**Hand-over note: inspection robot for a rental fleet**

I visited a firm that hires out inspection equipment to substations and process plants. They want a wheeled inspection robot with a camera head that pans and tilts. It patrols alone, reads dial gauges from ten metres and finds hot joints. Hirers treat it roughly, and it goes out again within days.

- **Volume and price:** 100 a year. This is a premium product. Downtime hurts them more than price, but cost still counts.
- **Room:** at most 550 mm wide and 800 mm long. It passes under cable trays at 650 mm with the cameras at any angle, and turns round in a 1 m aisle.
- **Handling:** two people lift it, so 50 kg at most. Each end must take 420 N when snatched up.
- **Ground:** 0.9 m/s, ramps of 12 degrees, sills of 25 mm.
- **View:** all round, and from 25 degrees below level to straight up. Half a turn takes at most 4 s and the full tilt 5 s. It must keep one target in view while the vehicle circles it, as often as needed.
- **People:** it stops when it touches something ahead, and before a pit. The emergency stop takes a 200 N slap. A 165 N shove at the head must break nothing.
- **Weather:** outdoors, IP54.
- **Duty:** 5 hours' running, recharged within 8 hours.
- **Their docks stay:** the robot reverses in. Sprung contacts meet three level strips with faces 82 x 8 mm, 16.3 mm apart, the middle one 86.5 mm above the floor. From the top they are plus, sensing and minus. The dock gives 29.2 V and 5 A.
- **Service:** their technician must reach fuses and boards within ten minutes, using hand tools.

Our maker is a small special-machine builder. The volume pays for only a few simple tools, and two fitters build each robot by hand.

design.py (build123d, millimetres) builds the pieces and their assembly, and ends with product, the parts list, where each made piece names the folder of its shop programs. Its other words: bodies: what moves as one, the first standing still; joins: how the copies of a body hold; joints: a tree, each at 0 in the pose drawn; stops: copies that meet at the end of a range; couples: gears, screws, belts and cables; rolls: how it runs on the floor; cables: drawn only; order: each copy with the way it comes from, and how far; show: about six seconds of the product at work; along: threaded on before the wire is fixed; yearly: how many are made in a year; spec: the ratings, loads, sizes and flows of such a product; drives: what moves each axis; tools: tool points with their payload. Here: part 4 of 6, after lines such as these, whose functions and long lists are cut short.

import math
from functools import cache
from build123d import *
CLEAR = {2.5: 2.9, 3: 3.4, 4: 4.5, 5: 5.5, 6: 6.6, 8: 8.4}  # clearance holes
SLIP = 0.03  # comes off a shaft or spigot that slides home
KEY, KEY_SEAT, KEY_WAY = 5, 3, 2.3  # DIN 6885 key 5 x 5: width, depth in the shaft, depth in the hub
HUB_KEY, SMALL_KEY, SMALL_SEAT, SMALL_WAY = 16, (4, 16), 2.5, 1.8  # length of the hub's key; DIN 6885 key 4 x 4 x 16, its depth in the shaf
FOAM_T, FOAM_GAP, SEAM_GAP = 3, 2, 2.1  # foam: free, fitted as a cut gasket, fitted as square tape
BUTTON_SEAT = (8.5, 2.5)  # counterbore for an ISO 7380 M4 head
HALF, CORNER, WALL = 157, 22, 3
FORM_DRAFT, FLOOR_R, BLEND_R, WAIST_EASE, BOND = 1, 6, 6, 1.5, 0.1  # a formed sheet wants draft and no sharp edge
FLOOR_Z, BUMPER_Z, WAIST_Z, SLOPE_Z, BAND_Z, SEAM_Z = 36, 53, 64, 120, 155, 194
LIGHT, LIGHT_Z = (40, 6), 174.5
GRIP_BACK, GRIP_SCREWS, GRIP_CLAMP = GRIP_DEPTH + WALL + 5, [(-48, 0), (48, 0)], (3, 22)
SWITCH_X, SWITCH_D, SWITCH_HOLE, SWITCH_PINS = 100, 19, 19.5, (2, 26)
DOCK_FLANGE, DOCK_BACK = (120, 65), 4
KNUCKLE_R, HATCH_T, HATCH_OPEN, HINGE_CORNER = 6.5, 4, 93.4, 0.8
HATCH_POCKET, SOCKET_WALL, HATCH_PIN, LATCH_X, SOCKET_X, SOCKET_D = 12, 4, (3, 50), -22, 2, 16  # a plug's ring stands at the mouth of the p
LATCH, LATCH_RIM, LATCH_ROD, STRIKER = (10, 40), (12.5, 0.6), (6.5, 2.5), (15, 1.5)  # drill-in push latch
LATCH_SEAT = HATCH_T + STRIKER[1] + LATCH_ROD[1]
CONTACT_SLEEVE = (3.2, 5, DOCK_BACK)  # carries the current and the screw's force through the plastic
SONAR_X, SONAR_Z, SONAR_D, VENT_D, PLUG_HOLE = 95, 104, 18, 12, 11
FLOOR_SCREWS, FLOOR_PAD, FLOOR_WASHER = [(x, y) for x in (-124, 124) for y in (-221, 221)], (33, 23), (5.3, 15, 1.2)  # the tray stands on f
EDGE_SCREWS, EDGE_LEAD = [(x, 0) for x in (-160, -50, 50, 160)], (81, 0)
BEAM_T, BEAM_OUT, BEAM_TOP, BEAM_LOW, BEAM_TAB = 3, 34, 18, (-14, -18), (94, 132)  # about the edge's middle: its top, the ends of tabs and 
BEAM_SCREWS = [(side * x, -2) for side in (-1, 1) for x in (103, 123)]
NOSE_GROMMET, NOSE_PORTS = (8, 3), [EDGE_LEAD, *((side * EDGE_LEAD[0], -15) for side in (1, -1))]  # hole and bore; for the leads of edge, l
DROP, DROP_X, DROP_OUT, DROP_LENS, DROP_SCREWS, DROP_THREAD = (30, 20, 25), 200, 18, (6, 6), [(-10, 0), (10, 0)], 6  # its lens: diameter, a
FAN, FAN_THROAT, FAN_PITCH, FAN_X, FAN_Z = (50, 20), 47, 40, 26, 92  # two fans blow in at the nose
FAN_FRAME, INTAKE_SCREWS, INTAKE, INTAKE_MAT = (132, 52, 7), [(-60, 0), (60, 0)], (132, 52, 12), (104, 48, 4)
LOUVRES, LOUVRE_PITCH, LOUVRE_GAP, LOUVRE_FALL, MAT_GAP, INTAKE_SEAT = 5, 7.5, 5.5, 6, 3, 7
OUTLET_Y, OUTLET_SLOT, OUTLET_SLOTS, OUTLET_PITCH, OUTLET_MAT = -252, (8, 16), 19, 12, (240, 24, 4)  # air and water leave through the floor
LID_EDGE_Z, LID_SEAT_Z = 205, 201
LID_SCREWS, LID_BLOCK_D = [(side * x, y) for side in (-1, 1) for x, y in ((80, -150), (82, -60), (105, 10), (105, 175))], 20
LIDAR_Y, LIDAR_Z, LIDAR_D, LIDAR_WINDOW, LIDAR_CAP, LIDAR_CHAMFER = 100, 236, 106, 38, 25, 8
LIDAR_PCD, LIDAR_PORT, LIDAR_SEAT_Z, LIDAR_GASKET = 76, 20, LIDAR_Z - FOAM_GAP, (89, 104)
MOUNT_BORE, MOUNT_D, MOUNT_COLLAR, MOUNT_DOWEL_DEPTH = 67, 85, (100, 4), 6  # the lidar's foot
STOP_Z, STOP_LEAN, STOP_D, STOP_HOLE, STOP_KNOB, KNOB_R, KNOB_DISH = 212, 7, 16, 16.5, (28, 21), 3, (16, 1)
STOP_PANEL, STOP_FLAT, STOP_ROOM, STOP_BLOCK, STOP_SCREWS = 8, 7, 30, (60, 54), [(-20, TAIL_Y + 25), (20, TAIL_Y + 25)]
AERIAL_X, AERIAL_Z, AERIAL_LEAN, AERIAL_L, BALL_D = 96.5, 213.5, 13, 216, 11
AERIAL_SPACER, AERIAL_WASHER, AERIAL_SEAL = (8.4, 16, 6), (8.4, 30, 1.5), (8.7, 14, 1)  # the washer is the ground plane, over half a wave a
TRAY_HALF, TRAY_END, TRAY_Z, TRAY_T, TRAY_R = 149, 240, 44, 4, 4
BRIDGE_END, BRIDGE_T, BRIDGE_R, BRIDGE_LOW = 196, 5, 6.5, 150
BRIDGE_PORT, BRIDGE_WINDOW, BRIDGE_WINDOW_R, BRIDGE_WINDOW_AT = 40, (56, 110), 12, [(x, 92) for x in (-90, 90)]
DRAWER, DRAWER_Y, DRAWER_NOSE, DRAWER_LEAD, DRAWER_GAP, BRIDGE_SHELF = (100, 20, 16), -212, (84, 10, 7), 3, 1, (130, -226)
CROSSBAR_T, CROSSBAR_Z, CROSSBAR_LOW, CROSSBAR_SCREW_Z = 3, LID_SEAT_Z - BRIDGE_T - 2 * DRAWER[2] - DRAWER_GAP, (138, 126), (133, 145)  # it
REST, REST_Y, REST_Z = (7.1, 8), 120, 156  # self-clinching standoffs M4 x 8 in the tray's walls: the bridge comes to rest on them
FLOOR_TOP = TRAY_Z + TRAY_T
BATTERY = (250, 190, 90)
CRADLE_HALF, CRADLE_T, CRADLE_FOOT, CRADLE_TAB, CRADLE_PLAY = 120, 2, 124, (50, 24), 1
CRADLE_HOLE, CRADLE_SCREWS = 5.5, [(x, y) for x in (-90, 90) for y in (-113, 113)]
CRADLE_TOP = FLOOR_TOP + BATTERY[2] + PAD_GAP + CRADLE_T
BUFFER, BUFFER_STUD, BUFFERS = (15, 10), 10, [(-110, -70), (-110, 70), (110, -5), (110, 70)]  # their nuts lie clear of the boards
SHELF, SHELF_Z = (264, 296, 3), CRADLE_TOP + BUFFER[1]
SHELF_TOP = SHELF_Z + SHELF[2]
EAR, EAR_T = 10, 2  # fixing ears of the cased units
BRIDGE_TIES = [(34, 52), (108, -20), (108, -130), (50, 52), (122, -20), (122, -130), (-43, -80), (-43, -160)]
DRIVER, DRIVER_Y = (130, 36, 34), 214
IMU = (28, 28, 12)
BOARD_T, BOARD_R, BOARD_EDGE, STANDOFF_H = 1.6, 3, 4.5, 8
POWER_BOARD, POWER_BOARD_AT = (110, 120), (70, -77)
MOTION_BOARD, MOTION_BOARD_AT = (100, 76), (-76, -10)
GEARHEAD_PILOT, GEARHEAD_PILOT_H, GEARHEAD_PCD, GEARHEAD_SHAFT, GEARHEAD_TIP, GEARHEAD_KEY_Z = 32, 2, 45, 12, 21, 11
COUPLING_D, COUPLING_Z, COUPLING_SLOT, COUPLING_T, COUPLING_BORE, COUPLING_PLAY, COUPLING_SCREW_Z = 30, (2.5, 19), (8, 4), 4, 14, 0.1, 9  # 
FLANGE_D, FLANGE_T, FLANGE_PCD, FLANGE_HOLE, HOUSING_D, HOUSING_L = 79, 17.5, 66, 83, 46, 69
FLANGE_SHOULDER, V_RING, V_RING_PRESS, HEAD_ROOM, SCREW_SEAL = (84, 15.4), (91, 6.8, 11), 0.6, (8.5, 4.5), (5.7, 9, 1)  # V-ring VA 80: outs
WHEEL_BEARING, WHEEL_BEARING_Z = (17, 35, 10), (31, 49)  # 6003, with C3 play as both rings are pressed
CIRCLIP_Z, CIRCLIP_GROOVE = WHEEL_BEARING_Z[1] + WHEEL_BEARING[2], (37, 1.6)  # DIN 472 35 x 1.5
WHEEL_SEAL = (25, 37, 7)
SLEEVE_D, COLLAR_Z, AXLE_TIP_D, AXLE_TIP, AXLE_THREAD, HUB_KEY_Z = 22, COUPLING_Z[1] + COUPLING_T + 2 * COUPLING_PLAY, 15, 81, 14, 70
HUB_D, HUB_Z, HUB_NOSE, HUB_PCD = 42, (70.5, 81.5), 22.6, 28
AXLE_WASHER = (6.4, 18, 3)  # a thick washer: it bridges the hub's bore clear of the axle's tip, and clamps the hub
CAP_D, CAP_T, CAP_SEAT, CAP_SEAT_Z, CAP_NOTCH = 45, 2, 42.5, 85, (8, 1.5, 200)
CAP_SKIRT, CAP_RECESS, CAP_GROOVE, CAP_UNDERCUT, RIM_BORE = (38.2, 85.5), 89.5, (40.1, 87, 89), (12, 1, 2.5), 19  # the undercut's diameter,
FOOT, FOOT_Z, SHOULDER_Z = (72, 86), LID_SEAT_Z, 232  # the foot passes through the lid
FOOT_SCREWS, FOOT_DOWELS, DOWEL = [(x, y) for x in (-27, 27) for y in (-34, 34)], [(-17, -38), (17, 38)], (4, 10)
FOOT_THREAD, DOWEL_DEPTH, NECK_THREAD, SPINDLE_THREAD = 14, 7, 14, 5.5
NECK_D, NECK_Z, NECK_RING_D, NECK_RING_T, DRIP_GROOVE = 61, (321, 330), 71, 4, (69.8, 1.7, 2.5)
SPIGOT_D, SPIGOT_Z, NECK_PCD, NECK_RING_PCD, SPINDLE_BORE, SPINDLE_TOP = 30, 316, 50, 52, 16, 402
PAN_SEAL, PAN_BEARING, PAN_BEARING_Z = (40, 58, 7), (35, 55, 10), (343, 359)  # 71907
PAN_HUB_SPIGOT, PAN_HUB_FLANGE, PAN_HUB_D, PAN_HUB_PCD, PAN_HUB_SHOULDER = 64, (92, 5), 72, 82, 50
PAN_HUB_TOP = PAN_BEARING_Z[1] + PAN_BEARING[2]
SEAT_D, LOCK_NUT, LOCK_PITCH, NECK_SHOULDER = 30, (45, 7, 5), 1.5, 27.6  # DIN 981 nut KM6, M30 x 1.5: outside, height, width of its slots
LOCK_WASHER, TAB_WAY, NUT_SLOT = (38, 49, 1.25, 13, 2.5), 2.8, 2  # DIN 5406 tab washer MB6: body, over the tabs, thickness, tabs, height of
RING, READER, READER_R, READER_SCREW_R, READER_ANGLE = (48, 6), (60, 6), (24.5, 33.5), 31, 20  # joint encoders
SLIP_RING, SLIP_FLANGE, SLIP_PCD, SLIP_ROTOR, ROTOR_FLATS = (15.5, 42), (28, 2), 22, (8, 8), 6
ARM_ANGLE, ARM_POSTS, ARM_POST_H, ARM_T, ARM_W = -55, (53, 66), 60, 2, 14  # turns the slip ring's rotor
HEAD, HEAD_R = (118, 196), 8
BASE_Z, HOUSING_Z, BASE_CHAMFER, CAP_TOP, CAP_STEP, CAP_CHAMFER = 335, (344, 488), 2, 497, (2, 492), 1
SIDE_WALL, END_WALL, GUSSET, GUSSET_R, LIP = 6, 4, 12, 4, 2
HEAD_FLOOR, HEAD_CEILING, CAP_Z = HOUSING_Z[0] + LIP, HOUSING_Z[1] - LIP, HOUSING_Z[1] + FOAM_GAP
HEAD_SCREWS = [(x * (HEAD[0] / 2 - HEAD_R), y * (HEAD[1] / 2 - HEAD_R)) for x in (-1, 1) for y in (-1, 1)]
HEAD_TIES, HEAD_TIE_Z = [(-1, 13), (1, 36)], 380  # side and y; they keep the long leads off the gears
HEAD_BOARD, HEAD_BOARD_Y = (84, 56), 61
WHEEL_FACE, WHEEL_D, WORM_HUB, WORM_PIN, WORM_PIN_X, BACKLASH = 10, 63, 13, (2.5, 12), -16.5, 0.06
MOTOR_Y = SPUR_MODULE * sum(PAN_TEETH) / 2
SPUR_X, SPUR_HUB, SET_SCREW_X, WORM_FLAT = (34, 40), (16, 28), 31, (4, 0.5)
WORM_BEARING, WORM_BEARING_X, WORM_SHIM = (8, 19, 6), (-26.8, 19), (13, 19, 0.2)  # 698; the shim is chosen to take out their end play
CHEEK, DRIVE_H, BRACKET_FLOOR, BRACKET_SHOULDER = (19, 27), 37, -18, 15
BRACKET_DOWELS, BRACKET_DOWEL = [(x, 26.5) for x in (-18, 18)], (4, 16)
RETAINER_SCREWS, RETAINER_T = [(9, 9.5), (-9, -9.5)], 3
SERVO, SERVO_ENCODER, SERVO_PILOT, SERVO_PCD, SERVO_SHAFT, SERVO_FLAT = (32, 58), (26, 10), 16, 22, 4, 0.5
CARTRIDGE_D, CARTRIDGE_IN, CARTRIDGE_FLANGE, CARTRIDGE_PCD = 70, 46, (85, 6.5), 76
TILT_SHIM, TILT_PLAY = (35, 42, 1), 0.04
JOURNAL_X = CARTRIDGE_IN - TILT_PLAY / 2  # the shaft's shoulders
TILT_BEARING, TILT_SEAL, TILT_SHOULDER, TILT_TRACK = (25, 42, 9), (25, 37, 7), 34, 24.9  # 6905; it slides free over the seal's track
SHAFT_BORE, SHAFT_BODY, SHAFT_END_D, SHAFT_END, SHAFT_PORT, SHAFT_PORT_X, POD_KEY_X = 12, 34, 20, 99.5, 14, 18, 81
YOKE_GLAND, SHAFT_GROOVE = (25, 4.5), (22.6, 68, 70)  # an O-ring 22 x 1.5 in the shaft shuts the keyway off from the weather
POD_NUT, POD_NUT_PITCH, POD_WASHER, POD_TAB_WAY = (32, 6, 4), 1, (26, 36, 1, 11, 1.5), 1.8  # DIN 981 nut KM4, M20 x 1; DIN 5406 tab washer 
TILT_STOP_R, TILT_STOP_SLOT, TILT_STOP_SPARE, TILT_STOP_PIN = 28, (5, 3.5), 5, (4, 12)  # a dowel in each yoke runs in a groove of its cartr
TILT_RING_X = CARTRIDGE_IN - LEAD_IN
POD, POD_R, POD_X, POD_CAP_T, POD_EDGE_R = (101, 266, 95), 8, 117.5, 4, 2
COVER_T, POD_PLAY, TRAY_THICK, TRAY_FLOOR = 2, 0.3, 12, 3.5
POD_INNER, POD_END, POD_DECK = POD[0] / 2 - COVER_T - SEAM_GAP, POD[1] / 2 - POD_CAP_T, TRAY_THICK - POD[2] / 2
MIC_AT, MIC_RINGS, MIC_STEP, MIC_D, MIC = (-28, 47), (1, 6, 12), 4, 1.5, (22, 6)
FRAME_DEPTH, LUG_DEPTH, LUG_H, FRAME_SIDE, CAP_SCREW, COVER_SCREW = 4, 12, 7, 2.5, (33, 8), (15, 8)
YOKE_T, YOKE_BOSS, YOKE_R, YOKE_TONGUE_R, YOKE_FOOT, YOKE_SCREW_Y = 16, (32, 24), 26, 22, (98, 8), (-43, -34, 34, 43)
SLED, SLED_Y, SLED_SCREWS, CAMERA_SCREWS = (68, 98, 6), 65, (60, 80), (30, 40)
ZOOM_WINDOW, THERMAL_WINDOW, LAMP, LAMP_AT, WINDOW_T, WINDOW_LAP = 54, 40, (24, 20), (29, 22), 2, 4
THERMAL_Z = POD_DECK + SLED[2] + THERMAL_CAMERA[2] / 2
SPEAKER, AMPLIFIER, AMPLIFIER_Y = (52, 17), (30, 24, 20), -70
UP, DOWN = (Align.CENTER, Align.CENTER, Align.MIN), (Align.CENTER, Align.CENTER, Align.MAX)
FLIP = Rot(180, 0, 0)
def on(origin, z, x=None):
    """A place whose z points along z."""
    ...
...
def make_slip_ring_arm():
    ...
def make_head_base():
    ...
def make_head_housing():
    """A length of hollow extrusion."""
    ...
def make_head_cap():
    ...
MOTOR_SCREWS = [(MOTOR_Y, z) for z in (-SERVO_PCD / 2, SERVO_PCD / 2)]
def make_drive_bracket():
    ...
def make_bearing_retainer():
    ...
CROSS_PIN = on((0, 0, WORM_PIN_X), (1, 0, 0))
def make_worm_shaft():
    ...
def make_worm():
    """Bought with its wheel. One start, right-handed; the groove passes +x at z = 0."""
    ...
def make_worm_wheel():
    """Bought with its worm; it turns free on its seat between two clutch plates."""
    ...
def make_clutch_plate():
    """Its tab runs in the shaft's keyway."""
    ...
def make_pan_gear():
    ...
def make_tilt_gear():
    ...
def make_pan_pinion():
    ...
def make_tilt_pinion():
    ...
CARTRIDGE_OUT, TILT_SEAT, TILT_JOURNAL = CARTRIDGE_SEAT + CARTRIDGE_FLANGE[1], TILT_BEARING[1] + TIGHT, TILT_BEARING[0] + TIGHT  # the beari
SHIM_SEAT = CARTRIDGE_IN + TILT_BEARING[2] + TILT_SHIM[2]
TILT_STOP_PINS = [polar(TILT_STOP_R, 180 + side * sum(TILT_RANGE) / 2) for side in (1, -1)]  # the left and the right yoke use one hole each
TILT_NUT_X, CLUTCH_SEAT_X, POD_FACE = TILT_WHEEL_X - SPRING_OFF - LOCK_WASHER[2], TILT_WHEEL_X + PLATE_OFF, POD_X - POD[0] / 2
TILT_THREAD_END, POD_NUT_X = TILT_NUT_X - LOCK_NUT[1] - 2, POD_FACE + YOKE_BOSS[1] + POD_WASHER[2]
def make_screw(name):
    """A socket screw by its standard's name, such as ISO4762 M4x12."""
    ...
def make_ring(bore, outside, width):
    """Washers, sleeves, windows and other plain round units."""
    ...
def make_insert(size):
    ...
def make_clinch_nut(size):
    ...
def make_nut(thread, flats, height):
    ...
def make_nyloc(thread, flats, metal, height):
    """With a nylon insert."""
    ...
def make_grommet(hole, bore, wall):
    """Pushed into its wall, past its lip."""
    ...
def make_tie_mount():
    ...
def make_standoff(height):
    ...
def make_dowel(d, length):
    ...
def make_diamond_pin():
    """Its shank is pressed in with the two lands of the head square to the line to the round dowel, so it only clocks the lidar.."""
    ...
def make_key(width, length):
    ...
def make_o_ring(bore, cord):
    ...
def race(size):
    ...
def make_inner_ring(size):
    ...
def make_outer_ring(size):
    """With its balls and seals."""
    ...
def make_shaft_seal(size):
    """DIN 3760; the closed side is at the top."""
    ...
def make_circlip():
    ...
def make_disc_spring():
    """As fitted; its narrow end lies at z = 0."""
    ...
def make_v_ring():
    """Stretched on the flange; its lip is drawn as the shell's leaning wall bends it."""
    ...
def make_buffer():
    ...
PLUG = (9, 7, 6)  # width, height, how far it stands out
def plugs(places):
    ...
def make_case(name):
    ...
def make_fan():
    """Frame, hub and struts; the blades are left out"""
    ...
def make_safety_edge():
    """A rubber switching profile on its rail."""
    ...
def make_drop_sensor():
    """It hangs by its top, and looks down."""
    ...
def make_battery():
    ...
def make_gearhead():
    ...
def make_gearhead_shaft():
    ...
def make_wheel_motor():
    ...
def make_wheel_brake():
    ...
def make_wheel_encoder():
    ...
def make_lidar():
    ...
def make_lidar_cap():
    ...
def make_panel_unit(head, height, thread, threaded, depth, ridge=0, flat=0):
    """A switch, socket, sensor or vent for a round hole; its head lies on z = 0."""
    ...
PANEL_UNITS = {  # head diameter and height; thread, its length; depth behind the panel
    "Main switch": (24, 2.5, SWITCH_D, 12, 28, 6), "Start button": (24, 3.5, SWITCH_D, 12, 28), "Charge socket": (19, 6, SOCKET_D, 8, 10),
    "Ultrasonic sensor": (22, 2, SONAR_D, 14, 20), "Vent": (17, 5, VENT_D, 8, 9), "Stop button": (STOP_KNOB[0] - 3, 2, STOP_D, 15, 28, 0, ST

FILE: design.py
PANEL_NUTS = {SWITCH_D: (1, 22, 2.5), SOCKET_D: (1, 19, 2.5), SONAR_D: (1, 22, 3), VENT_D: (1.5, 15, 2.8)}  # pitch, across flats, height


@cache
def make_stop_knob():
    d, h = STOP_KNOB
    with BuildPart() as knob:
        turned(contour((0, 2), (d - 2.5, 2), (d, h - KNOB_R - 0.5), (d, h), (0, h)))
        fillet(knob.edges().group_by(Axis.Z)[-1], KNOB_R)
        r = (KNOB_DISH[0] ** 2 / 4 + KNOB_DISH[1] ** 2) / (2 * KNOB_DISH[1])
        with Locations((0, 0, h - KNOB_DISH[1] + r)):
            Sphere(r, rotation=(90, 0, 0), mode=Mode.SUBTRACT)
    return knob.part


@cache
def make_status_lamp():
    with BuildPart() as lamp:
        slab(Pos(), LIGHT[0] + 8, LIGHT[1] + 6, 2, -5)
    return lamp.part


@cache
def make_blanking_plug():
    with BuildPart() as plug:
        turned(contour((0, 1), (PLUG_HOLE + 3, 1, 0.6), (PLUG_HOLE + 3, 0), (PLUG_HOLE, 0), (PLUG_HOLE, -WALL - 0.1), (PLUG_HOLE + 1, -WALL - 0.1), (PLUG_HOLE - 1, -WALL - 1.2),
                       (PLUG_HOLE - 3, -WALL - 1.2), (PLUG_HOLE - 3, -0.5), (0, -0.5)))
    return plug.part

@cache
def make_push_latch():
    with BuildPart() as latch:
        turned(contour((0, -LATCH[1]), (LATCH[0], -LATCH[1], 0.5), (LATCH[0], 0), (LATCH_RIM[0], 0), LATCH_RIM, (LATCH_ROD[0], LATCH_RIM[1]), LATCH_ROD, (0, LATCH_ROD[1])))
    return latch.part


@cache
def make_ring_terminal():
    with BuildPart() as terminal:
        slab(Pos(3, 0, 0), 12, 6, 6, 0.8)
        post([on((7, 0, 2.3), (1, 0, 0))], 4.4, 7)
        drilled([Pos(0, 0, 0.8)], 3.2, 0.8)
    return terminal.part


@cache
def make_slip_ring():
    with BuildPart() as stator:
        post([Pos(0, 0, SLIP_FLANGE[1] - SLIP_RING[1])], *SLIP_RING)
        post([Pos()], *SLIP_FLANGE)
        drilled([Pos(0, 0, SLIP_FLANGE[1])], SLIP_ROTOR[0] + 0.1, 20)
        drilled(facing_up(bolt_circle(SLIP_PCD, 3, 60), SLIP_FLANGE[1]), CLEAR[2.5], SLIP_FLANGE[1])
    return stator.part


@cache
def make_slip_ring_rotor():
    top = SLIP_FLANGE[1] + SLIP_ROTOR[1]
    with BuildPart() as rotor:
        post([Pos(0, 0, -17)], SLIP_ROTOR[0], top + 17)
        with Locations((0, SLIP_ROTOR[0] - 1, top), (0, 1 - SLIP_ROTOR[0], top)):
            Box(SLIP_ROTOR[0], SLIP_ROTOR[0], ROTOR_FLATS, align=DOWN, mode=Mode.SUBTRACT)
    return rotor.part


@cache
def make_encoder_ring():
    with BuildPart() as ring:
        turned(contour((SEAT_D, 0, 0.3), (race(PAN_BEARING), 0), (race(PAN_BEARING), 1), (RING[0], 1), RING, (SEAT_D, RING[1], 0.3)))
    return ring.part


@cache
def make_encoder_reader():
    with BuildPart() as reader:
        with BuildSketch(Plane.XZ.rotated((0, 0, 270 - READER[0] / 2))):
            with Locations((READER_R[0], 0)):
                Rectangle(READER_R[1] - READER_R[0], READER[1], align=Align.MIN)
        revolve(axis=Axis.Z, revolution_arc=READER[0])
        drilled(facing_up(READER_SCREWS, READER[1]), CLEAR[2.5], READER[1])
    return reader.part


SERVO_BACK = CHEEK[0] - SERVO[1]
SERVO_PLUG = on((0, SERVO_ENCODER[0] / 2 + 3, SERVO_BACK - SERVO_ENCODER[1] / 2), (0, 1, 0))


@cache
def make_servo():
    with BuildPart() as servo:
        post([Pos(0, 0, SERVO_BACK)], *SERVO)
        post([Pos(0, 0, SERVO_BACK - SERVO_ENCODER[1])], *SERVO_ENCODER)
        post([Pos(0, 0, CHEEK[0])], SERVO_PILOT - SLIP, 2)
        drilled([Pos(0, 0, CHEEK[0] + 2)], SERVO_SHAFT + 0.1, 16)
        drilled(facing_up([(0, z) for _, z in MOTOR_SCREWS], CHEEK[0]), 3, 6)
        plugs([SERVO_PLUG])
    return servo.part


@cache
def make_servo_shaft():
    with BuildPart() as shaft:
        turned(contour((0, CHEEK[0] - 12), (SERVO_SHAFT, CHEEK[0] - 12), (SERVO_SHAFT, SPUR_X[1] + 1, 0.3), (0, SPUR_X[1] + 1)))
        with Locations((SERVO_SHAFT / 2 - SERVO_FLAT, 0, SPUR_X[0] - 1.5)):
            Box(1, SERVO_SHAFT, 12, align=(Align.MIN, Align.CENTER, Align.MIN), mode=Mode.SUBTRACT)
    return shaft.part


def camera_plugs(size):
    return [on((x, -size[1] / 2 - PLUG[2], z), (0, -1, 0)) for x, z in ((0, 30), (-11, 12), (11, 12))]


@cache
def make_camera(size, lens):
    with BuildPart() as camera:
        slab(Pos(), *size[:2], 2, size[2])
        post([on((0, size[1] / 2, size[2] / 2), (0, 1, 0))], *lens)
        drilled([on((0, size[1] / 2 + lens[1], size[2] / 2), (0, 1, 0))], lens[0] - 6, 2)
        drilled(facing_down(corners(*CAMERA_SCREWS), 0), 3, 6)
        plugs(camera_plugs(size))
    return camera.part


@cache
def make_speaker():
    with BuildPart() as speaker:
        turned(contour((0, 6), (SPEAKER[0] - 6, 0), (SPEAKER[0], 0), (SPEAKER[0], 3), (26, 10), (26, SPEAKER[1]), (0, SPEAKER[1])))
    return speaker.part


# ================================================================ where each copy stands
def each(frames, *places):
    return [frame * place for frame in frames for place in places]


def back(frames, depth):
    """Behind a panel, facing inward."""
    return each(frames, Pos(0, 0, -depth) * FLIP)


CARTRIDGES = [PAN * end for end in TILT_ENDS]
CLUTCHES = each([WORM_WHEELS[0], WORM_WHEELS[1] * FLIP], Pos(0, 0, SPRING_OFF))  # z toward the nut
WORMS = each(DRIVES, ALONG_WORM * Rot(0, 0, 180))
SERVOS = each(DRIVES, Pos(0, MOTOR_Y, 0) * ALONG_WORM)
YOKES = each(CARTRIDGES, Pos(0, 0, POD_FACE))
SLEDS = each(PODS, Pos(0, SLED_Y, POD_DECK))
REAR_CAPS, BEZELS = (each(PODS, end) for end in POD_ENDS)
STRIPS = [DOCK * Pos(0, y) for y in STRIP_Y]
TERMINAL_T = 0.8
SOCKET = HATCH_AT * Pos(SOCKET_X, 0, -HATCH_POCKET)
FAN_BASE = INTAKE_AT * Pos(0, 0, -WALL - BOND)
VENTS = [PAN * HEAD_VENT, BEZELS[1] * Pos(-LAMP_AT[0], LAMP_AT[1], -POD_CAP_T) * FLIP]
READERS = [PAN * Pos(0, 0, PAN_HUB_TOP), CARTRIDGES[1] * Pos(0, 0, CARTRIDGE_IN) * Rot(0, 180, 0)]
BOARD_Z, ARM_Z = SHELF_TOP + STANDOFF_H, HEAD_FLOOR + ARM_POST_H
HEAD_BOARD_AT = PAN * Pos(0, HEAD_BOARD_Y, HEAD_CEILING - STANDOFF_H) * FLIP
IMU_AT = Pos(0, 0, LID_SEAT_Z - BRIDGE_T) * Rot(0, 180, 0)
SLIP_AT = PAN * Pos(0, 0, SPINDLE_TOP)
UNDER_BRIDGE = LID_SEAT_Z - BRIDGE_T

AT = {
    # body
    **dict.fromkeys(["Shell", "Rear bumper", "Seam strip", "Seam tape", "Lid gasket", "Lid", "Stop block"], [Pos()]), "Lid block": facing_up(LID_SCREWS, LID_SEAT_Z),
    "Grip": GRIPS, "Grip clamp": GRIPS, "Grip insert": each(GRIPS, *facing_down(GRIP_SCREWS, -GRIP_BACK)), "Grip screw": each(GRIPS, *facing_down(GRIP_SCREWS, -GRIP_BACK - GRIP_CLAMP[0])),
    "Fan frame": [FAN_BASE], "Fan": each([FAN_BASE], *facing_down(FAN_AT, -FAN_FRAME[2])), "Fan insert": each([FAN_BASE], *facing_down(FAN_SCREWS, -FAN_FRAME[2])),
    "Fan screw": each([FAN_BASE], *facing_down(FAN_SCREWS, -FAN_FRAME[2] - FAN[1])), "Intake insert": each([FAN_BASE], *facing_down(INTAKE_SCREWS, -FAN_FRAME[2])),
    "Intake grille": [INTAKE_AT], "Intake mat": [INTAKE_AT], "Intake screw": each([INTAKE_AT], *facing_up(INTAKE_SCREWS, INTAKE_SEAT)), "Outlet mat": [Pos(0, OUTLET_Y, FLOOR_Z + WALL)],
    "Edge beam": [BEAM_AT], "Beam nut": each([BEAM_AT], *facing_up(BEAM_SCREWS, BEAM_T)), "Beam washer": each([BEAM_AT], *facing_down(BEAM_SCREWS, -WALL)),
    "Beam screw": each([BEAM_AT], *facing_down(BEAM_SCREWS, -WALL - FLOOR_WASHER[2])), "Nose grommet": each([BEAM_AT], *facing_up(NOSE_PORTS, 0)),
    "Safety edge": [EDGE_AT], "Edge screw": each([EDGE_AT], *facing_down(EDGE_SCREWS, -BEAM_T)),
    "Drop sensor": each(each([BEAM_AT], *DROP_SEATS), Pos(0, 0, -BEAM_T)), "Drop sensor screw": each(each([BEAM_AT], *DROP_SEATS), *facing_up(DROP_SCREWS, 0)),
    "Lidar mount": [Pos(0, LIDAR_Y)], "Lidar dowel": facing_up(LIDAR_DOWELS[:1], LIDAR_Z - MOUNT_DOWEL_DEPTH) + facing_down(LIDAR_DOWELS, LID_SEAT_Z + MOUNT_DOWEL_DEPTH),
    "Diamond pin": facing_up(LIDAR_DOWELS[1:], LIDAR_Z - MOUNT_DOWEL_DEPTH),
    "Lidar gasket": [Pos(0, LIDAR_Y, LIDAR_SEAT_Z)], "Status lens": [LIGHT_AT * Pos(0, 0, -WALL)], "Status lamp": [LIGHT_AT * Pos(0, 0, -WALL)],
    "Dock tray": [Pos()], "Charging strip": STRIPS, "Socket box": [Pos()], "Blanking plug": SIDE_PLUGS,
    "Contact sleeve": each(STRIPS, Pos(*STRIP_HOLES[0], -DOCK_BACK)), "Ring terminal": each(STRIPS, Pos(*STRIP_HOLES[0], -DOCK_BACK) * FLIP),
    "Strip screw": each(STRIPS, Pos(*STRIP_HOLES[0], -DOCK_BACK - TERMINAL_T) * FLIP, Pos(*STRIP_HOLES[1], -DOCK_BACK) * FLIP),
    "Main switch": SWITCHES[:1], "Start button": SWITCHES[1:], "Switch nut": back(SWITCHES, WALL),
    "Charge socket": [SOCKET], "Socket nut": back([SOCKET], SOCKET_WALL),
    "Hatch": [HATCH_AT], "Striker": [HATCH_AT * Pos(LATCH_X, 0, -HATCH_T - STRIKER[1])], "Push latch": [HATCH_AT * Pos(LATCH_X, 0, -LATCH_SEAT)],
    "Hatch pin": [HATCH_HINGE * Pos(0, 0, -HATCH_PIN[1] / 2)],
    "Ultrasonic sensor": SONARS, "Sensor nut": back(SONARS, WALL),
    "Vent": VENTS, "Vent nut": back(VENTS[:1], END_WALL) + back(VENTS[1:], POD_CAP_T),
    "Aerial base": AERIALS, "Whip": AERIALS, "Aerial ball": each(AERIALS, Pos(0, 0, AERIAL_L)),
    "Aerial seal": AERIAL_SEATS, "Aerial spacer": back(AERIAL_SEATS, WALL), "Aerial washer": back(AERIAL_SEATS, WALL + AERIAL_SPACER[2]),
    "Aerial nut": back(AERIAL_SEATS, WALL + AERIAL_SPACER[2] + AERIAL_WASHER[2]),
    "Stop button": [STOP_AT], "Stop knob": [STOP_AT], "Stop nut": back([STOP_AT], STOP_PANEL),
    "Lidar": [Pos(0, LIDAR_Y, LIDAR_Z)], "Lidar cap": [Pos(0, LIDAR_Y, LIDAR_Z)], "Lidar screw": facing_down(LIDAR_SCREWS, UNDER_BRIDGE),
    "Lid insert": facing_down(LID_SCREWS + STOP_SCREWS, LID_SEAT_Z), "Lid screw": facing_down(LID_SCREWS + STOP_SCREWS, UNDER_BRIDGE),
    # chassis
    "Tray": [Pos()], "Bridge": [Pos()], "Bridge rest": back(RESTS, 0), "Pad nut": facing_up(FLOOR_SCREWS, FLOOR_TOP),
    "Floor washer": facing_down(FLOOR_SCREWS, TRAY_Z - WALL), "Floor screw": facing_down(FLOOR_SCREWS, TRAY_Z - WALL - FLOOR_WASHER[2]),
    "Floor nut": facing_down(CRADLE_SCREWS + DRIVER_SCREWS, TRAY_Z), "Wall nut": each(WHEELS, *facing_down(bolt_circle(FLANGE_PCD), -TRAY_T)),
    "Tie mount": facing_down(BRIDGE_TIES, UNDER_BRIDGE), "Crossbar": [Pos()], "Crossbar nut": CROSSBAR_SCREWS, "Crossbar screw": back(CROSSBAR_SCREWS, TRAY_T + CROSSBAR_T),
    "Drawer socket": [Pos(0, DRAWER_Y, CROSSBAR_Z)], "Drawer plug": [Pos(0, DRAWER_Y, UNDER_BRIDGE) * FLIP],
    "Drawer screw": facing_up(DRAWER_SCREWS, CROSSBAR_Z + EAR_T) + facing_down(DRAWER_SCREWS, UNDER_BRIDGE - EAR_T),
    "Side screw": SIDE_SCREWS, "Pedestal grommet": [PAN * Pos(0, 0, LID_SEAT_Z)], "Lidar grommet": [Pos(0, LIDAR_Y, LID_SEAT_Z)],
    "Battery": [Pos(0, 0, FLOOR_TOP)], "Battery pad": [Pos(0, 0, FLOOR_TOP + BATTERY[2])], "Cradle": [Pos()],
    "Cradle screw": facing_up(CRADLE_SCREWS, FLOOR_TOP + CRADLE_T),
    "Buffer": facing_up(BUFFERS, CRADLE_TOP), "Buffer screw": facing_down(BUFFERS, CRADLE_TOP - CRADLE_T),
    "Deck": [Pos(0, 0, SHELF_Z)], "Deck nut": facing_up(BUFFERS, SHELF_TOP),
    **{name: [at] for name, at in CASE_AT.items()}, "Case screw": facing_up(CASE_SCREWS, SHELF_TOP + EAR_T),
    "Wheel driver": [Pos(0, y, FLOOR_TOP) for y in (-DRIVER_Y, DRIVER_Y)], "Driver screw": facing_up(DRIVER_SCREWS, FLOOR_TOP + EAR_T),
    "Inertial unit": [IMU_AT], "Inertial unit screw": each([IMU_AT], *facing_up(ears(IMU), EAR_T)),
    "Deck standoff": facing_up(SHELF_POSTS, SHELF_TOP), "Board screw": facing_up(SHELF_POSTS, BOARD_Z + BOARD_T),
    "Power board": [Pos(*POWER_BOARD_AT, BOARD_Z)], "Motion board": [Pos(*MOTION_BOARD_AT, BOARD_Z)],
    # wheel drives
    **dict.fromkeys(["Gearhead", "Gearhead shaft", "Wheel motor", "Wheel brake", "Wheel encoder", "Coupling hub", "Bearing housing", "Flange seal", "Axle", "Hub", "Rim", "Tyre", "Centre cap"], WHEELS),
    "Gearhead key": each(WHEELS, Pos(GEARHEAD_SHAFT / 2 - SMALL_SEAT, 0, GEARHEAD_KEY_Z) * ON_SHAFT),
    "Coupling screw": each(WHEELS, on((GEARHEAD_SHAFT / 2 - SMALL_SEAT + SMALL_KEY[0] + 6, 0, COUPLING_SCREW_Z), (1, 0, 0))), "Coupling disc": each(WHEELS, Pos(0, 0, COUPLING_Z[1] + COUPLING_PLAY)),
    "Gearhead screw": each(WHEELS, *facing_up(bolt_circle(GEARHEAD_PCD, start=0), 0)),
    "Screw seal": each(WHEELS, *facing_up(bolt_circle(FLANGE_PCD), FLANGE_T)),
    "Housing screw": each(WHEELS, *facing_up(bolt_circle(FLANGE_PCD), FLANGE_T + SCREW_SEAL[2])),
    **dict.fromkeys(["Wheel bearing outer", "Wheel bearing inner"], each(WHEELS, *[Pos(0, 0, z) for z in WHEEL_BEARING_Z])),
    "Bearing spacer": each(WHEELS, Pos(0, 0, WHEEL_BEARING_Z[1] - SPACER_L)), "Circlip": each(WHEELS, Pos(0, 0, CIRCLIP_Z)),
    "Wheel seal": each(WHEELS, Pos(0, 0, HOUSING_L - WHEEL_SEAL[2])),
    "Hub key": each(WHEELS, Pos(AXLE_TIP_D / 2 - KEY_SEAT, 0, HUB_KEY_Z) * ON_SHAFT),
    "Axle washer": each(WHEELS, Pos(0, 0, HUB_Z[1])), "Axle screw": each(WHEELS, Pos(0, 0, HUB_Z[1] + AXLE_WASHER[2])),
    "Wheel bolt": each(WHEELS, *facing_up(bolt_circle(HUB_PCD), CAP_SEAT_Z)), "Cap O-ring": each(WHEELS, Pos(0, 0, sum(CAP_GROOVE[1:]) / 2)),
    # pedestal and pan
    **dict.fromkeys(["Pedestal", "Spindle", "Pan hub", "Head base", "Head housing", "Head cap"], [PAN]),
    "Pedestal gasket": [PAN * Pos(0, 0, SHOULDER_Z - FOAM_GAP)], "Pedestal dowel": facing_up(BRIDGE_DOWELS, LID_SEAT_Z - 4),
    "Pedestal screw": each([PAN], *facing_down(FOOT_SCREWS, UNDER_BRIDGE)),
    "Spindle screw": each([PAN], *facing_up(bolt_circle(NECK_PCD), NECK_Z[1] - NECK_COUNTERBORE[1])),
    "Neck ring": [PAN * Pos(0, 0, NECK_Z[1])], "Neck screw": each([PAN], *facing_up(bolt_circle(NECK_RING_PCD, start=0), NECK_Z[1] + NECK_RING_T)),
    "Pan seal": [PAN * Pos(0, 0, BASE_Z + PAN_SEAL[2]) * FLIP],
    **dict.fromkeys(["Pan bearing outer", "Pan bearing inner"], [PAN * Pos(0, 0, z) for z in PAN_BEARING_Z]), "Pan spacer": [PAN * Pos(0, 0, PAN_BEARING_Z[1] - PAN_SPACER_L)],
    "Pan hub screw": each([PAN], *facing_up(bolt_circle(PAN_HUB_PCD), HEAD_FLOOR + PAN_HUB_FLANGE[1])),
    "Slip ring": [SLIP_AT], "Slip ring rotor": [SLIP_AT * Rot(0, 0, ARM_ANGLE)], "Slip ring screw": each([SLIP_AT], *facing_up(bolt_circle(SLIP_PCD, 3, 60), SLIP_FLANGE[1])),
    "Arm post": each([PAN], *facing_up(ARM_SCREWS, HEAD_FLOOR)), "Slip ring arm": [PAN * Pos(0, 0, ARM_Z) * Rot(0, 0, ARM_ANGLE)],
    "Arm screw": each([PAN], *facing_up(ARM_SCREWS, ARM_Z + ARM_T)),
    # the two worm drives: pan, then tilt
    "Worm wheel": WORM_WHEELS, "Drive bracket": DRIVES, "Worm": WORMS, "Worm shaft": WORMS, "Pan gear": WORMS[:1], "Tilt gear": WORMS[1:],
    "Servo": SERVOS, "Servo shaft": SERVOS, "Pan pinion": SERVOS[:1], "Tilt pinion": SERVOS[1:],
    **dict.fromkeys(["Worm bearing outer", "Worm bearing inner"], each(WORMS, *[Pos(0, 0, x) for x in WORM_BEARING_X])),
    "Bearing retainer": each(DRIVES, ALONG_WORM * Pos(0, 0, -CHEEK[1] - RETAINER_T)),
    "Retainer screw": each(each(DRIVES, ALONG_WORM), *facing_down(RETAINER_SCREWS, -CHEEK[1] - RETAINER_T)),
    "Servo screw": each(each(DRIVES, ALONG_WORM), *facing_up(MOTOR_SCREWS, CHEEK[1])),
    "Gear set screw": each(WORMS, on((WORM_BEARING[0] / 2 - WORM_FLAT[1] + 4, 0, SET_SCREW_X), (1, 0, 0))),
    "Bracket screw": each(each([PAN], *facing_down(PAN_DRIVE_SCREWS, BASE_Z), *TILT_DRIVE_SCREWS), Pos(0, 0, -BUTTON_SEAT[1])),
    "Bracket dowel": each(DRIVES, *facing_up(BRACKET_DOWELS, -DRIVE_H - SIDE_WALL)),
    "Worm pin": each(WORMS, CROSS_PIN * Pos(0, 0, -WORM_PIN[1] / 2)), "Worm shim": each(WORMS, Pos(0, 0, -CHEEK[1])),
    "Clutch plate": each(WORM_WHEELS, Pos(0, 0, -PLATE_OFF), Pos(0, 0, WHEEL_FACE / 2)), "Clutch spring": each(CLUTCHES, FLIP),
    "Lock washer": CLUTCHES, "Lock nut": each(CLUTCHES, Pos(0, 0, LOCK_WASHER[2])), "Pan shim": [PAN * Pos(0, 0, PAN_HUB_TOP + RING[1])],
    "Encoder ring": [PAN * Pos(0, 0, PAN_HUB_TOP), TILT * Pos(0, 0, TILT_RING_X) * FLIP],
    "Encoder reader": READERS, "Reader screw": each(READERS, *facing_up(READER_SCREWS, READER[1])),
    # head and tilt
    "Base screw": each([PAN], *facing_down(HEAD_SCREWS, BASE_Z)), "Cap screw": each([PAN], *facing_up(HEAD_SCREWS, CAP_TOP)),
    "Head tie mount": [PAN * on((side * (HEAD[0] / 2 - SIDE_WALL), y, HEAD_TIE_Z), (-side, 0, 0), (0, 0, 1)) for side, y in HEAD_TIES],
    "Head gasket": [PAN * Pos(0, 0, HOUSING_Z[1])], "Head board": [HEAD_BOARD_AT],
    "Head standoff": each([HEAD_BOARD_AT], *facing_up(board_holes(HEAD_BOARD), -STANDOFF_H)), "Head board screw": each([HEAD_BOARD_AT], *facing_up(board_holes(HEAD_BOARD), BOARD_T)),
    "Tilt shaft": [TILT], "Tilt cartridge": CARTRIDGES, "Tilt seal": each(CARTRIDGES, Pos(0, 0, CARTRIDGE_OUT - TILT_SEAL[2])),
    **dict.fromkeys(["Tilt bearing outer", "Tilt bearing inner"], each(CARTRIDGES, Pos(0, 0, JOURNAL_X))), "Tilt shim": each(CARTRIDGES, Pos(0, 0, SHIM_SEAT - TILT_SHIM[2])),
    "Cartridge screw": each(CARTRIDGES, *facing_up(bolt_circle(CARTRIDGE_PCD), CARTRIDGE_OUT)),
    # pods: left, then right
    "Left tray": PODS[:1], "Right tray": PODS[1:], **dict.fromkeys(["Pod cover", "Pod seal"], [PODS[0], PODS[1] * Rot(0, 0, 180)]),
    "Pod yoke": YOKES, "Yoke O-ring": each(CARTRIDGES, Pos(0, 0, sum(SHAFT_GROOVE[1:]) / 2)), "Yoke nut": each(CARTRIDGES, Pos(0, 0, POD_NUT_X)),
    "Yoke washer": each(CARTRIDGES, Pos(0, 0, POD_NUT_X - POD_WASHER[2]) * Rot(0, 0, 180)),
    "Shaft key": each(CARTRIDGES, Pos(SHAFT_END_D / 2 - SMALL_SEAT, 0, POD_KEY_X) * ON_SHAFT),
    "Stop pin": [yoke * Pos(*p, DOWEL_DEPTH - TILT_STOP_PIN[1]) for yoke, p in zip(YOKES, TILT_STOP_PINS)],
    "Speaker cap": REAR_CAPS[:1], "Plain cap": REAR_CAPS[1:], "Zoom bezel": BEZELS[:1], "Thermal bezel": BEZELS[1:],
    "Yoke screw": [pod * Pos(side * YOKE_SCREW_X, y, POD_DECK + YOKE_FOOT[1]) for pod, side in zip(PODS, (1, -1)) for y in YOKE_SCREW_Y],

    "End screw": each(PODS, *facing_up(END_SCREWS, POD_DECK + LUG_H)), "Cover screw": each(PODS, *facing_up(COVER_SCREWS, POD[2] / 2)),
    "Camera sled": SLEDS, "Sled screw": each(SLEDS, *facing_up(corners(*SLED_SCREWS), SLED[2])), "Camera screw": each(SLEDS, *facing_down(corners(*CAMERA_SCREWS), 0)),
    "Zoom camera": [SLEDS[0] * Pos(0, 0, SLED[2])], "Thermal camera": [SLEDS[1] * Pos(0, 0, SLED[2])],
    "Zoom window": [BEZELS[0] * Pos(0, 0, -WINDOW_T)], "Thermal window": [BEZELS[1] * Pos(0, THERMAL_Z, -WINDOW_T)], "Lamp": [BEZELS[1] * Pos(*LAMP_AT, -WINDOW_T)],
    "Speaker": [REAR_CAPS[0] * Pos(0, 0, -1)], "Microphone": [PODS[0] * Pos(*MIC_AT, TRAY_FLOOR - POD[2] / 2)], "Amplifier": [PODS[0] * Pos(0, AMPLIFIER_Y, TRAY_FLOOR - POD[2] / 2)],
}

SCREWS = {
    "Strip screw": "ISO4762 M3x8", "Lidar screw": "ISO4762 M4x45", "Lid screw": "ISO7380 M4x10",
    "Grip screw": "ISO7380 M4x8", "Fan screw": "ISO4762 M3x25", "Intake screw": "ISO7380 M4x16", "Edge screw": "ISO7380 M4x10", "Coupling screw": "ISO4026 M4x6",
    "Beam screw": "ISO7380 M5x10", "Drop sensor screw": "ISO7380 M3x8", "Crossbar screw": "ISO4762 M4x10", "Drawer screw": "ISO4762 M3x6",
    "Floor screw": "ISO7380 M5x12", "Side screw": "ISO7380 M5x10", "Cradle screw": "ISO4762 M4x8", "Buffer screw": "ISO7380 M4x6",
    "Case screw": "ISO4762 M3x6", "Driver screw": "ISO4762 M4x8", "Inertial unit screw": "ISO4762 M3x6", "Board screw": "ISO4762 M3x6",
    "Gearhead screw": "ISO4762 M4x10", "Housing screw": "ISO7380 M5x25", "Axle screw": "ISO7380 M6x12", "Wheel bolt": "ISO7380 M5x12",
    "Pedestal screw": "ISO4762 M6x16", "Spindle screw": "ISO4762 M4x16", "Neck screw": "ISO10642 M3x8", "Pan hub screw": "ISO4762 M4x10",
    "Slip ring screw": "ISO7380 M2.5x6", "Arm screw": "ISO4762 M3x6", "Retainer screw": "ISO4762 M3x8", "Servo screw": "ISO4762 M3x12", "Gear set screw": "ISO4026 M3x4",
    "Bracket screw": "ISO7380 M4x14", "Reader screw": "ISO7380 M2.5x10", "Base screw": "ISO10642 M4x16", "Cap screw": "ISO10642 M4x16", "Head board screw": "ISO4762 M3x6",
    "Cartridge screw": "ISO10642 M3x12", "Yoke screw": "ISO4762 M4x14", "End screw": "ISO4762 M3x12", "Cover screw": "ISO10642 M3x8",
    "Sled screw": "ISO4762 M3x12", "Camera screw": "ISO10642 M3x10"}

if __name__ == "__main__":
    assembly = Compound(children=[
        AT["Shell"][0] * make_shell(),  # Shell-1
        AT["Rear bumper"][0] * make_rear_bumper(),  # Rear bumper-1
        AT["Seam strip"][0] * make_seam_strip(),  # Seam strip-1
        AT["Seam tape"][0] * make_seam_tape(),  # Seam tape-1
        AT["Lid"][0] * make_lid(),  # Lid-1
        *[at * make_lid_block() for at in AT["Lid block"]],  # Lid block
        AT["Stop block"][0] * make_stop_block(),  # Stop block-1
        AT["Lid gasket"][0] * make_lid_gasket(),  # Lid gasket-1
        AT["Lidar gasket"][0] * make_lidar_gasket(),  # Lidar gasket-1
        *[at * make_grip() for at in AT["Grip"]],  # Grip
        *[at * make_grip_clamp() for at in AT["Grip clamp"]],  # Grip clamp
        *[at * make_insert(4) for at in AT["Grip insert"]],  # Grip insert
        *[at * make_screw(SCREWS["Grip screw"]) for at in AT["Grip screw"]],  # Grip screw
        AT["Fan frame"][0] * make_fan_frame(),  # Fan frame-1
        *[at * make_fan() for at in AT["Fan"]],  # Fan
        *[at * make_insert(3) for at in AT["Fan insert"]],  # Fan insert
        *[at * make_screw(SCREWS["Fan screw"]) for at in AT["Fan screw"]],  # Fan screw
        *[at * make_insert(4) for at in AT["Intake insert"]],  # Intake insert
        AT["Intake grille"][0] * make_intake_grille(),  # Intake grille-1
        AT["Intake mat"][0] * make_intake_mat(),  # Intake mat-1
        *[at * make_screw(SCREWS["Intake screw"]) for at in AT["Intake screw"]],  # Intake screw
        AT["Outlet mat"][0] * make_outlet_mat(),  # Outlet mat-1
        AT["Edge beam"][0] * make_edge_beam(),  # Edge beam-1
        *[at * make_clinch_nut(5) for at in AT["Beam nut"]],  # Beam nut
        *[at * make_ring(*FLOOR_WASHER) for at in AT["Beam washer"]],  # Beam washer
        *[at * make_screw(SCREWS["Beam screw"]) for at in AT["Beam screw"]],  # Beam screw
        *[at * make_grommet(*NOSE_GROMMET, WALL) for at in AT["Nose grommet"]],  # Nose grommet
        AT["Safety edge"][0] * make_safety_edge(),  # Safety edge-1
        *[at * make_screw(SCREWS["Edge screw"]) for at in AT["Edge screw"]],  # Edge screw
        AT["Status lens"][0] * make_status_lens(),  # Status lens-1
        AT["Status lamp"][0] * make_status_lamp(),  # Status lamp-1
        AT["Dock tray"][0] * make_dock_tray(),  # Dock tray-1
        *[at * make_charging_strip() for at in AT["Charging strip"]],  # Charging strip
        AT["Socket box"][0] * make_socket_box(),  # Socket box-1
        *[at * make_blanking_plug() for at in AT["Blanking plug"]],  # Blanking plug
        *[at * make_ring(*CONTACT_SLEEVE) for at in AT["Contact sleeve"]],  # Contact sleeve
        *[at * make_ring_terminal() for at in AT["Ring terminal"]],  # Ring terminal
        *[at * make_screw(SCREWS["Strip screw"]) for at in AT["Strip screw"]],  # Strip screw
        AT["Main switch"][0] * make_panel_unit(*PANEL_UNITS["Main switch"]),  # Main switch-1
        AT["Start button"][0] * make_panel_unit(*PANEL_UNITS["Start button"]),  # Start button-1
        *[at * make_nut(SWITCH_D, *PANEL_NUTS[SWITCH_D][1:]) for at in AT["Switch nut"]],  # Switch nut
        AT["Charge socket"][0] * make_panel_unit(*PANEL_UNITS["Charge socket"]),  # Charge socket-1
        AT["Socket nut"][0] * make_nut(SOCKET_D, *PANEL_NUTS[SOCKET_D][1:]),  # Socket nut-1
        AT["Hatch"][0] * make_hatch(),  # Hatch-1
        AT["Striker"][0] * make_ring(0, *STRIKER),  # Striker-1
        AT["Push latch"][0] * make_push_latch(),  # Push latch-1
        AT["Hatch pin"][0] * make_dowel(*HATCH_PIN),  # Hatch pin-1
        *[at * make_panel_unit(*PANEL_UNITS["Ultrasonic sensor"]) for at in AT["Ultrasonic sensor"]],  # Ultrasonic sensor
        *[at * make_drop_sensor() for at in AT["Drop sensor"]],  # Drop sensor
        *[at * make_screw(SCREWS["Drop sensor screw"]) for at in AT["Drop sensor screw"]],  # Drop sensor screw
        *[at * make_nut(SONAR_D, *PANEL_NUTS[SONAR_D][1:]) for at in AT["Sensor nut"]],  # Sensor nut
        *[at * make_panel_unit(*PANEL_UNITS["Vent"]) for at in AT["Vent"]],  # Vent
        *[at * make_nut(VENT_D, *PANEL_NUTS[VENT_D][1:]) for at in AT["Vent nut"]],  # Vent nut
        *[at * make_aerial_base() for at in AT["Aerial base"]],  # Aerial base
        *[at * make_whip() for at in AT["Whip"]],  # Whip
        *[at * make_aerial_ball() for at in AT["Aerial ball"]],  # Aerial ball
        *[at * make_ring(*AERIAL_SEAL) for at in AT["Aerial seal"]],  # Aerial seal
        *[at * make_ring(*AERIAL_SPACER) for at in AT["Aerial spacer"]],  # Aerial spacer
        *[at * make_ring(*AERIAL_WASHER) for at in AT["Aerial washer"]],  # Aerial washer
        *[at * make_nut(8, 13, 4) for at in AT["Aerial nut"]],  # Aerial nut
        AT["Stop button"][0] * make_panel_unit(*PANEL_UNITS["Stop button"]),  # Stop button-1
        AT["Stop knob"][0] * make_stop_knob(),  # Stop knob-1
        AT["Stop nut"][0] * make_nut(STOP_D, *PANEL_NUTS[STOP_D][1:]),  # Stop nut-1
        AT["Lidar mount"][0] * make_lidar_mount(),  # Lidar mount-1
        *[at * make_dowel(*DOWEL) for at in AT["Lidar dowel"]],  # Lidar dowel
        AT["Diamond pin"][0] * make_diamond_pin(),  # Diamond pin-1
        AT["Lidar"][0] * make_lidar(),  # Lidar-1
        AT["Lidar cap"][0] * make_lidar_cap(),  # Lidar cap-1
        *[at * make_screw(SCREWS["Lidar screw"]) for at in AT["Lidar screw"]],  # Lidar screw
        *[at * make_insert(4) for at in AT["Lid insert"]],  # Lid insert
        *[at * make_screw(SCREWS["Lid screw"]) for at in AT["Lid screw"]],  # Lid screw
        AT["Tray"][0] * make_tray(),  # Tray-1
        AT["Bridge"][0] * make_bridge(),  # Bridge-1
        *[at * make_ring(4, *REST) for at in AT["Bridge rest"]],  # Bridge rest
        *[at * make_clinch_nut(5) for at in AT["Pad nut"]],  # Pad nut
        *[at * make_ring(*FLOOR_WASHER) for at in AT["Floor washer"]],  # Floor washer
        *[at * make_screw(SCREWS["Floor screw"]) for at in AT["Floor screw"]],  # Floor screw
        *[at * make_clinch_nut(4) for at in AT["Floor nut"]],  # Floor nut
        *[at * make_clinch_nut(5) for at in AT["Wall nut"]],  # Wall nut
        *[at * make_tie_mount() for at in AT["Tie mount"]],  # Tie mount
        *[at * make_screw(SCREWS["Side screw"]) for at in AT["Side screw"]],  # Side screw
        AT["Crossbar"][0] * make_crossbar(),  # Crossbar-1
        *[at * make_clinch_nut(4) for at in AT["Crossbar nut"]],  # Crossbar nut
        *[at * make_screw(SCREWS["Crossbar screw"]) for at in AT["Crossbar screw"]],  # Crossbar screw
        AT["Drawer socket"][0] * make_case("Drawer socket"),  # Drawer socket-1
        AT["Drawer plug"][0] * make_case("Drawer plug"),  # Drawer plug-1
        *[at * make_screw(SCREWS["Drawer screw"]) for at in AT["Drawer screw"]],  # Drawer screw
        AT["Pedestal grommet"][0] * make_grommet(BRIDGE_PORT, 32, BRIDGE_T),  # Pedestal grommet-1
        AT["Lidar grommet"][0] * make_grommet(LIDAR_PORT, 15, BRIDGE_T),  # Lidar grommet-1
        AT["Battery"][0] * make_battery(),  # Battery-1
        AT["Battery pad"][0] * make_battery_pad(),  # Battery pad-1
        AT["Cradle"][0] * make_cradle(),  # Cradle-1
        *[at * make_screw(SCREWS["Cradle screw"]) for at in AT["Cradle screw"]],  # Cradle screw
        *[at * make_buffer() for at in AT["Buffer"]],  # Buffer
        *[at * make_screw(SCREWS["Buffer screw"]) for at in AT["Buffer screw"]],  # Buffer screw
        AT["Deck"][0] * make_deck(),  # Deck-1
        *[at * make_nyloc(4, 7, 3.2, 5) for at in AT["Deck nut"]],  # Deck nut
        AT["Computer"][0] * make_case("Computer"),  # Computer-1
        AT["Network switch"][0] * make_case("Network switch"),  # Network switch-1
        AT["Radio"][0] * make_case("Radio"),  # Radio-1
        AT["Contactor"][0] * make_case("Contactor"),  # Contactor-1
        AT["Fuse holder"][0] * make_case("Fuse holder"),  # Fuse holder-1
        *[at * make_screw(SCREWS["Case screw"]) for at in AT["Case screw"]],  # Case screw
        *[at * make_case("Wheel driver") for at in AT["Wheel driver"]],  # Wheel driver
        *[at * make_screw(SCREWS["Driver screw"]) for at in AT["Driver screw"]],  # Driver screw
        AT["Inertial unit"][0] * make_case("Inertial unit"),  # Inertial unit-1
        *[at * make_screw(SCREWS["Inertial unit screw"]) for at in AT["Inertial unit screw"]],  # Inertial unit screw
        *[at * make_standoff(STANDOFF_H) for at in AT["Deck standoff"]],  # Deck standoff
        *[at * make_screw(SCREWS["Board screw"]) for at in AT["Board screw"]],  # Board screw
        AT["Power board"][0] * make_power_board(),  # Power board-1
        AT["Motion board"][0] * make_motion_board(),  # Motion board-1
        *[at * make_gearhead() for at in AT["Gearhead"]],  # Gearhead
        *[at * make_gearhead_shaft() for at in AT["Gearhead shaft"]],  # Gearhead shaft
        *[at * make_wheel_motor() for at in AT["Wheel motor"]],  # Wheel motor
        *[at * make_wheel_brake() for at in AT["Wheel brake"]],  # Wheel brake
        *[at * make_wheel_encoder() for at in AT["Wheel encoder"]],  # Wheel encoder
        *[at * make_bearing_housing() for at in AT["Bearing housing"]],  # Bearing housing
        *[at * make_axle() for at in AT["Axle"]],  # Axle
        *[at * make_hub() for at in AT["Hub"]],  # Hub
        *[at * make_rim() for at in AT["Rim"]],  # Rim
        *[at * make_tyre() for at in AT["Tyre"]],  # Tyre
        *[at * make_centre_cap() for at in AT["Centre cap"]],  # Centre cap
        *[at * make_key(*SMALL_KEY) for at in AT["Gearhead key"]],  # Gearhead key
        *[at * make_coupling_hub() for at in AT["Coupling hub"]],  # Coupling hub
        *[at * make_screw(SCREWS["Coupling screw"]) for at in AT["Coupling screw"]],  # Coupling screw
        *[at * make_coupling_disc() for at in AT["Coupling disc"]],  # Coupling disc
        *[at * make_screw(SCREWS["Gearhead screw"]) for at in AT["Gearhead screw"]],  # Gearhead screw
        *[at * make_v_ring() for at in AT["Flange seal"]],  # Flange seal
        *[at * make_ring(*SCREW_SEAL) for at in AT["Screw seal"]],  # Screw seal
        *[at * make_screw(SCREWS["Housing screw"]) for at in AT["Housing screw"]],  # Housing screw
        *[at * make_outer_ring(WHEEL_BEARING) for at in AT["Wheel bearing outer"]],  # Wheel bearing outer
        *[at * make_inner_ring(WHEEL_BEARING) for at in AT["Wheel bearing inner"]],  # Wheel bearing inner
        *[at * make_bearing_spacer() for at in AT["Bearing spacer"]],  # Bearing spacer
        *[at * make_circlip() for at in AT["Circlip"]],  # Circlip
        *[at * make_shaft_seal(WHEEL_SEAL) for at in AT["Wheel seal"]],  # Wheel seal
        *[at * make_key(KEY, HUB_KEY) for at in AT["Hub key"]],  # Hub key
        *[at * make_ring(*AXLE_WASHER) for at in AT["Axle washer"]],  # Axle washer
        *[at * make_screw(SCREWS["Axle screw"]) for at in AT["Axle screw"]],  # Axle screw
        *[at * make_screw(SCREWS["Wheel bolt"]) for at in AT["Wheel bolt"]],  # Wheel bolt
        *[at * make_o_ring(40, 1.5) for at in AT["Cap O-ring"]],  # Cap O-ring
        AT["Pedestal"][0] * make_pedestal(),  # Pedestal-1
        AT["Spindle"][0] * make_spindle(),  # Spindle-1
        AT["Pan hub"][0] * make_pan_hub(),  # Pan hub-1
        AT["Head base"][0] * make_head_base(),  # Head base-1
        AT["Head housing"][0] * make_head_housing(),  # Head housing-1
        AT["Head cap"][0] * make_head_cap(),  # Head cap-1
        AT["Pedestal gasket"][0] * make_pedestal_gasket(),  # Pedestal gasket-1
        *[at * make_dowel(*DOWEL) for at in AT["Pedestal dowel"]],  # Pedestal dowel
        *[at * make_screw(SCREWS["Pedestal screw"]) for at in AT["Pedestal screw"]],  # Pedestal screw
        *[at * make_screw(SCREWS["Spindle screw"]) for at in AT["Spindle screw"]],  # Spindle screw
        AT["Neck ring"][0] * make_neck_ring(),  # Neck ring-1
        *[at * make_screw(SCREWS["Neck screw"]) for at in AT["Neck screw"]],  # Neck screw
        AT["Pan seal"][0] * make_shaft_seal(PAN_SEAL),  # Pan seal-1
        *[at * make_outer_ring(PAN_BEARING) for at in AT["Pan bearing outer"]],  # Pan bearing outer
        *[at * make_inner_ring(PAN_BEARING) for at in AT["Pan bearing inner"]],  # Pan bearing inner
        AT["Pan spacer"][0] * make_pan_spacer(),  # Pan spacer-1
        *[at * make_screw(SCREWS["Pan hub screw"]) for at in AT["Pan hub screw"]],  # Pan hub screw
        AT["Slip ring"][0] * make_slip_ring(),  # Slip ring-1
        AT["Slip ring rotor"][0] * make_slip_ring_rotor(),  # Slip ring rotor-1
        *[at * make_screw(SCREWS["Slip ring screw"]) for at in AT["Slip ring screw"]],  # Slip ring screw
        *[at * make_standoff(ARM_POST_H) for at in AT["Arm post"]],  # Arm post
        AT["Slip ring arm"][0] * make_slip_ring_arm(),  # Slip ring arm-1
        *[at * make_screw(SCREWS["Arm screw"]) for at in AT["Arm screw"]],  # Arm screw
        *[at * make_worm_wheel() for at in AT["Worm wheel"]],  # Worm wheel
        *[at * make_drive_bracket() for at in AT["Drive bracket"]],  # Drive bracket
        *[at * make_worm() for at in AT["Worm"]],  # Worm
        *[at * make_worm_shaft() for at in AT["Worm shaft"]],  # Worm shaft
        *[at * make_ring(WORM_PIN[0] - 1, *WORM_PIN) for at in AT["Worm pin"]],  # Worm pin
        *[at * make_ring(*WORM_SHIM) for at in AT["Worm shim"]],  # Worm shim
        AT["Pan gear"][0] * make_pan_gear(),  # Pan gear-1
        AT["Tilt gear"][0] * make_tilt_gear(),  # Tilt gear-1
        *[at * make_servo() for at in AT["Servo"]],  # Servo
        *[at * make_servo_shaft() for at in AT["Servo shaft"]],  # Servo shaft
        AT["Pan pinion"][0] * make_pan_pinion(),  # Pan pinion-1
        AT["Tilt pinion"][0] * make_tilt_pinion(),  # Tilt pinion-1
        *[at * make_outer_ring(WORM_BEARING) for at in AT["Worm bearing outer"]],  # Worm bearing outer
        *[at * make_inner_ring(WORM_BEARING) for at in AT["Worm bearing inner"]],  # Worm bearing inner
        *[at * make_bearing_retainer() for at in AT["Bearing retainer"]],  # Bearing retainer
        *[at * make_screw(SCREWS["Retainer screw"]) for at in AT["Retainer screw"]],  # Retainer screw
        *[at * make_screw(SCREWS["Servo screw"]) for at in AT["Servo screw"]],  # Servo screw
        *[at * make_screw(SCREWS["Gear set screw"]) for at in AT["Gear set screw"]],  # Gear set screw
        *[at * make_screw(SCREWS["Bracket screw"]) for at in AT["Bracket screw"]],  # Bracket screw
        *[at * make_dowel(*BRACKET_DOWEL) for at in AT["Bracket dowel"]],  # Bracket dowel
        *[at * make_clutch_plate() for at in AT["Clutch plate"]],  # Clutch plate
        *[at * make_disc_spring() for at in AT["Clutch spring"]],  # Clutch spring
        *[at * make_key(*SMALL_KEY) for at in AT["Shaft key"]],  # Shaft key
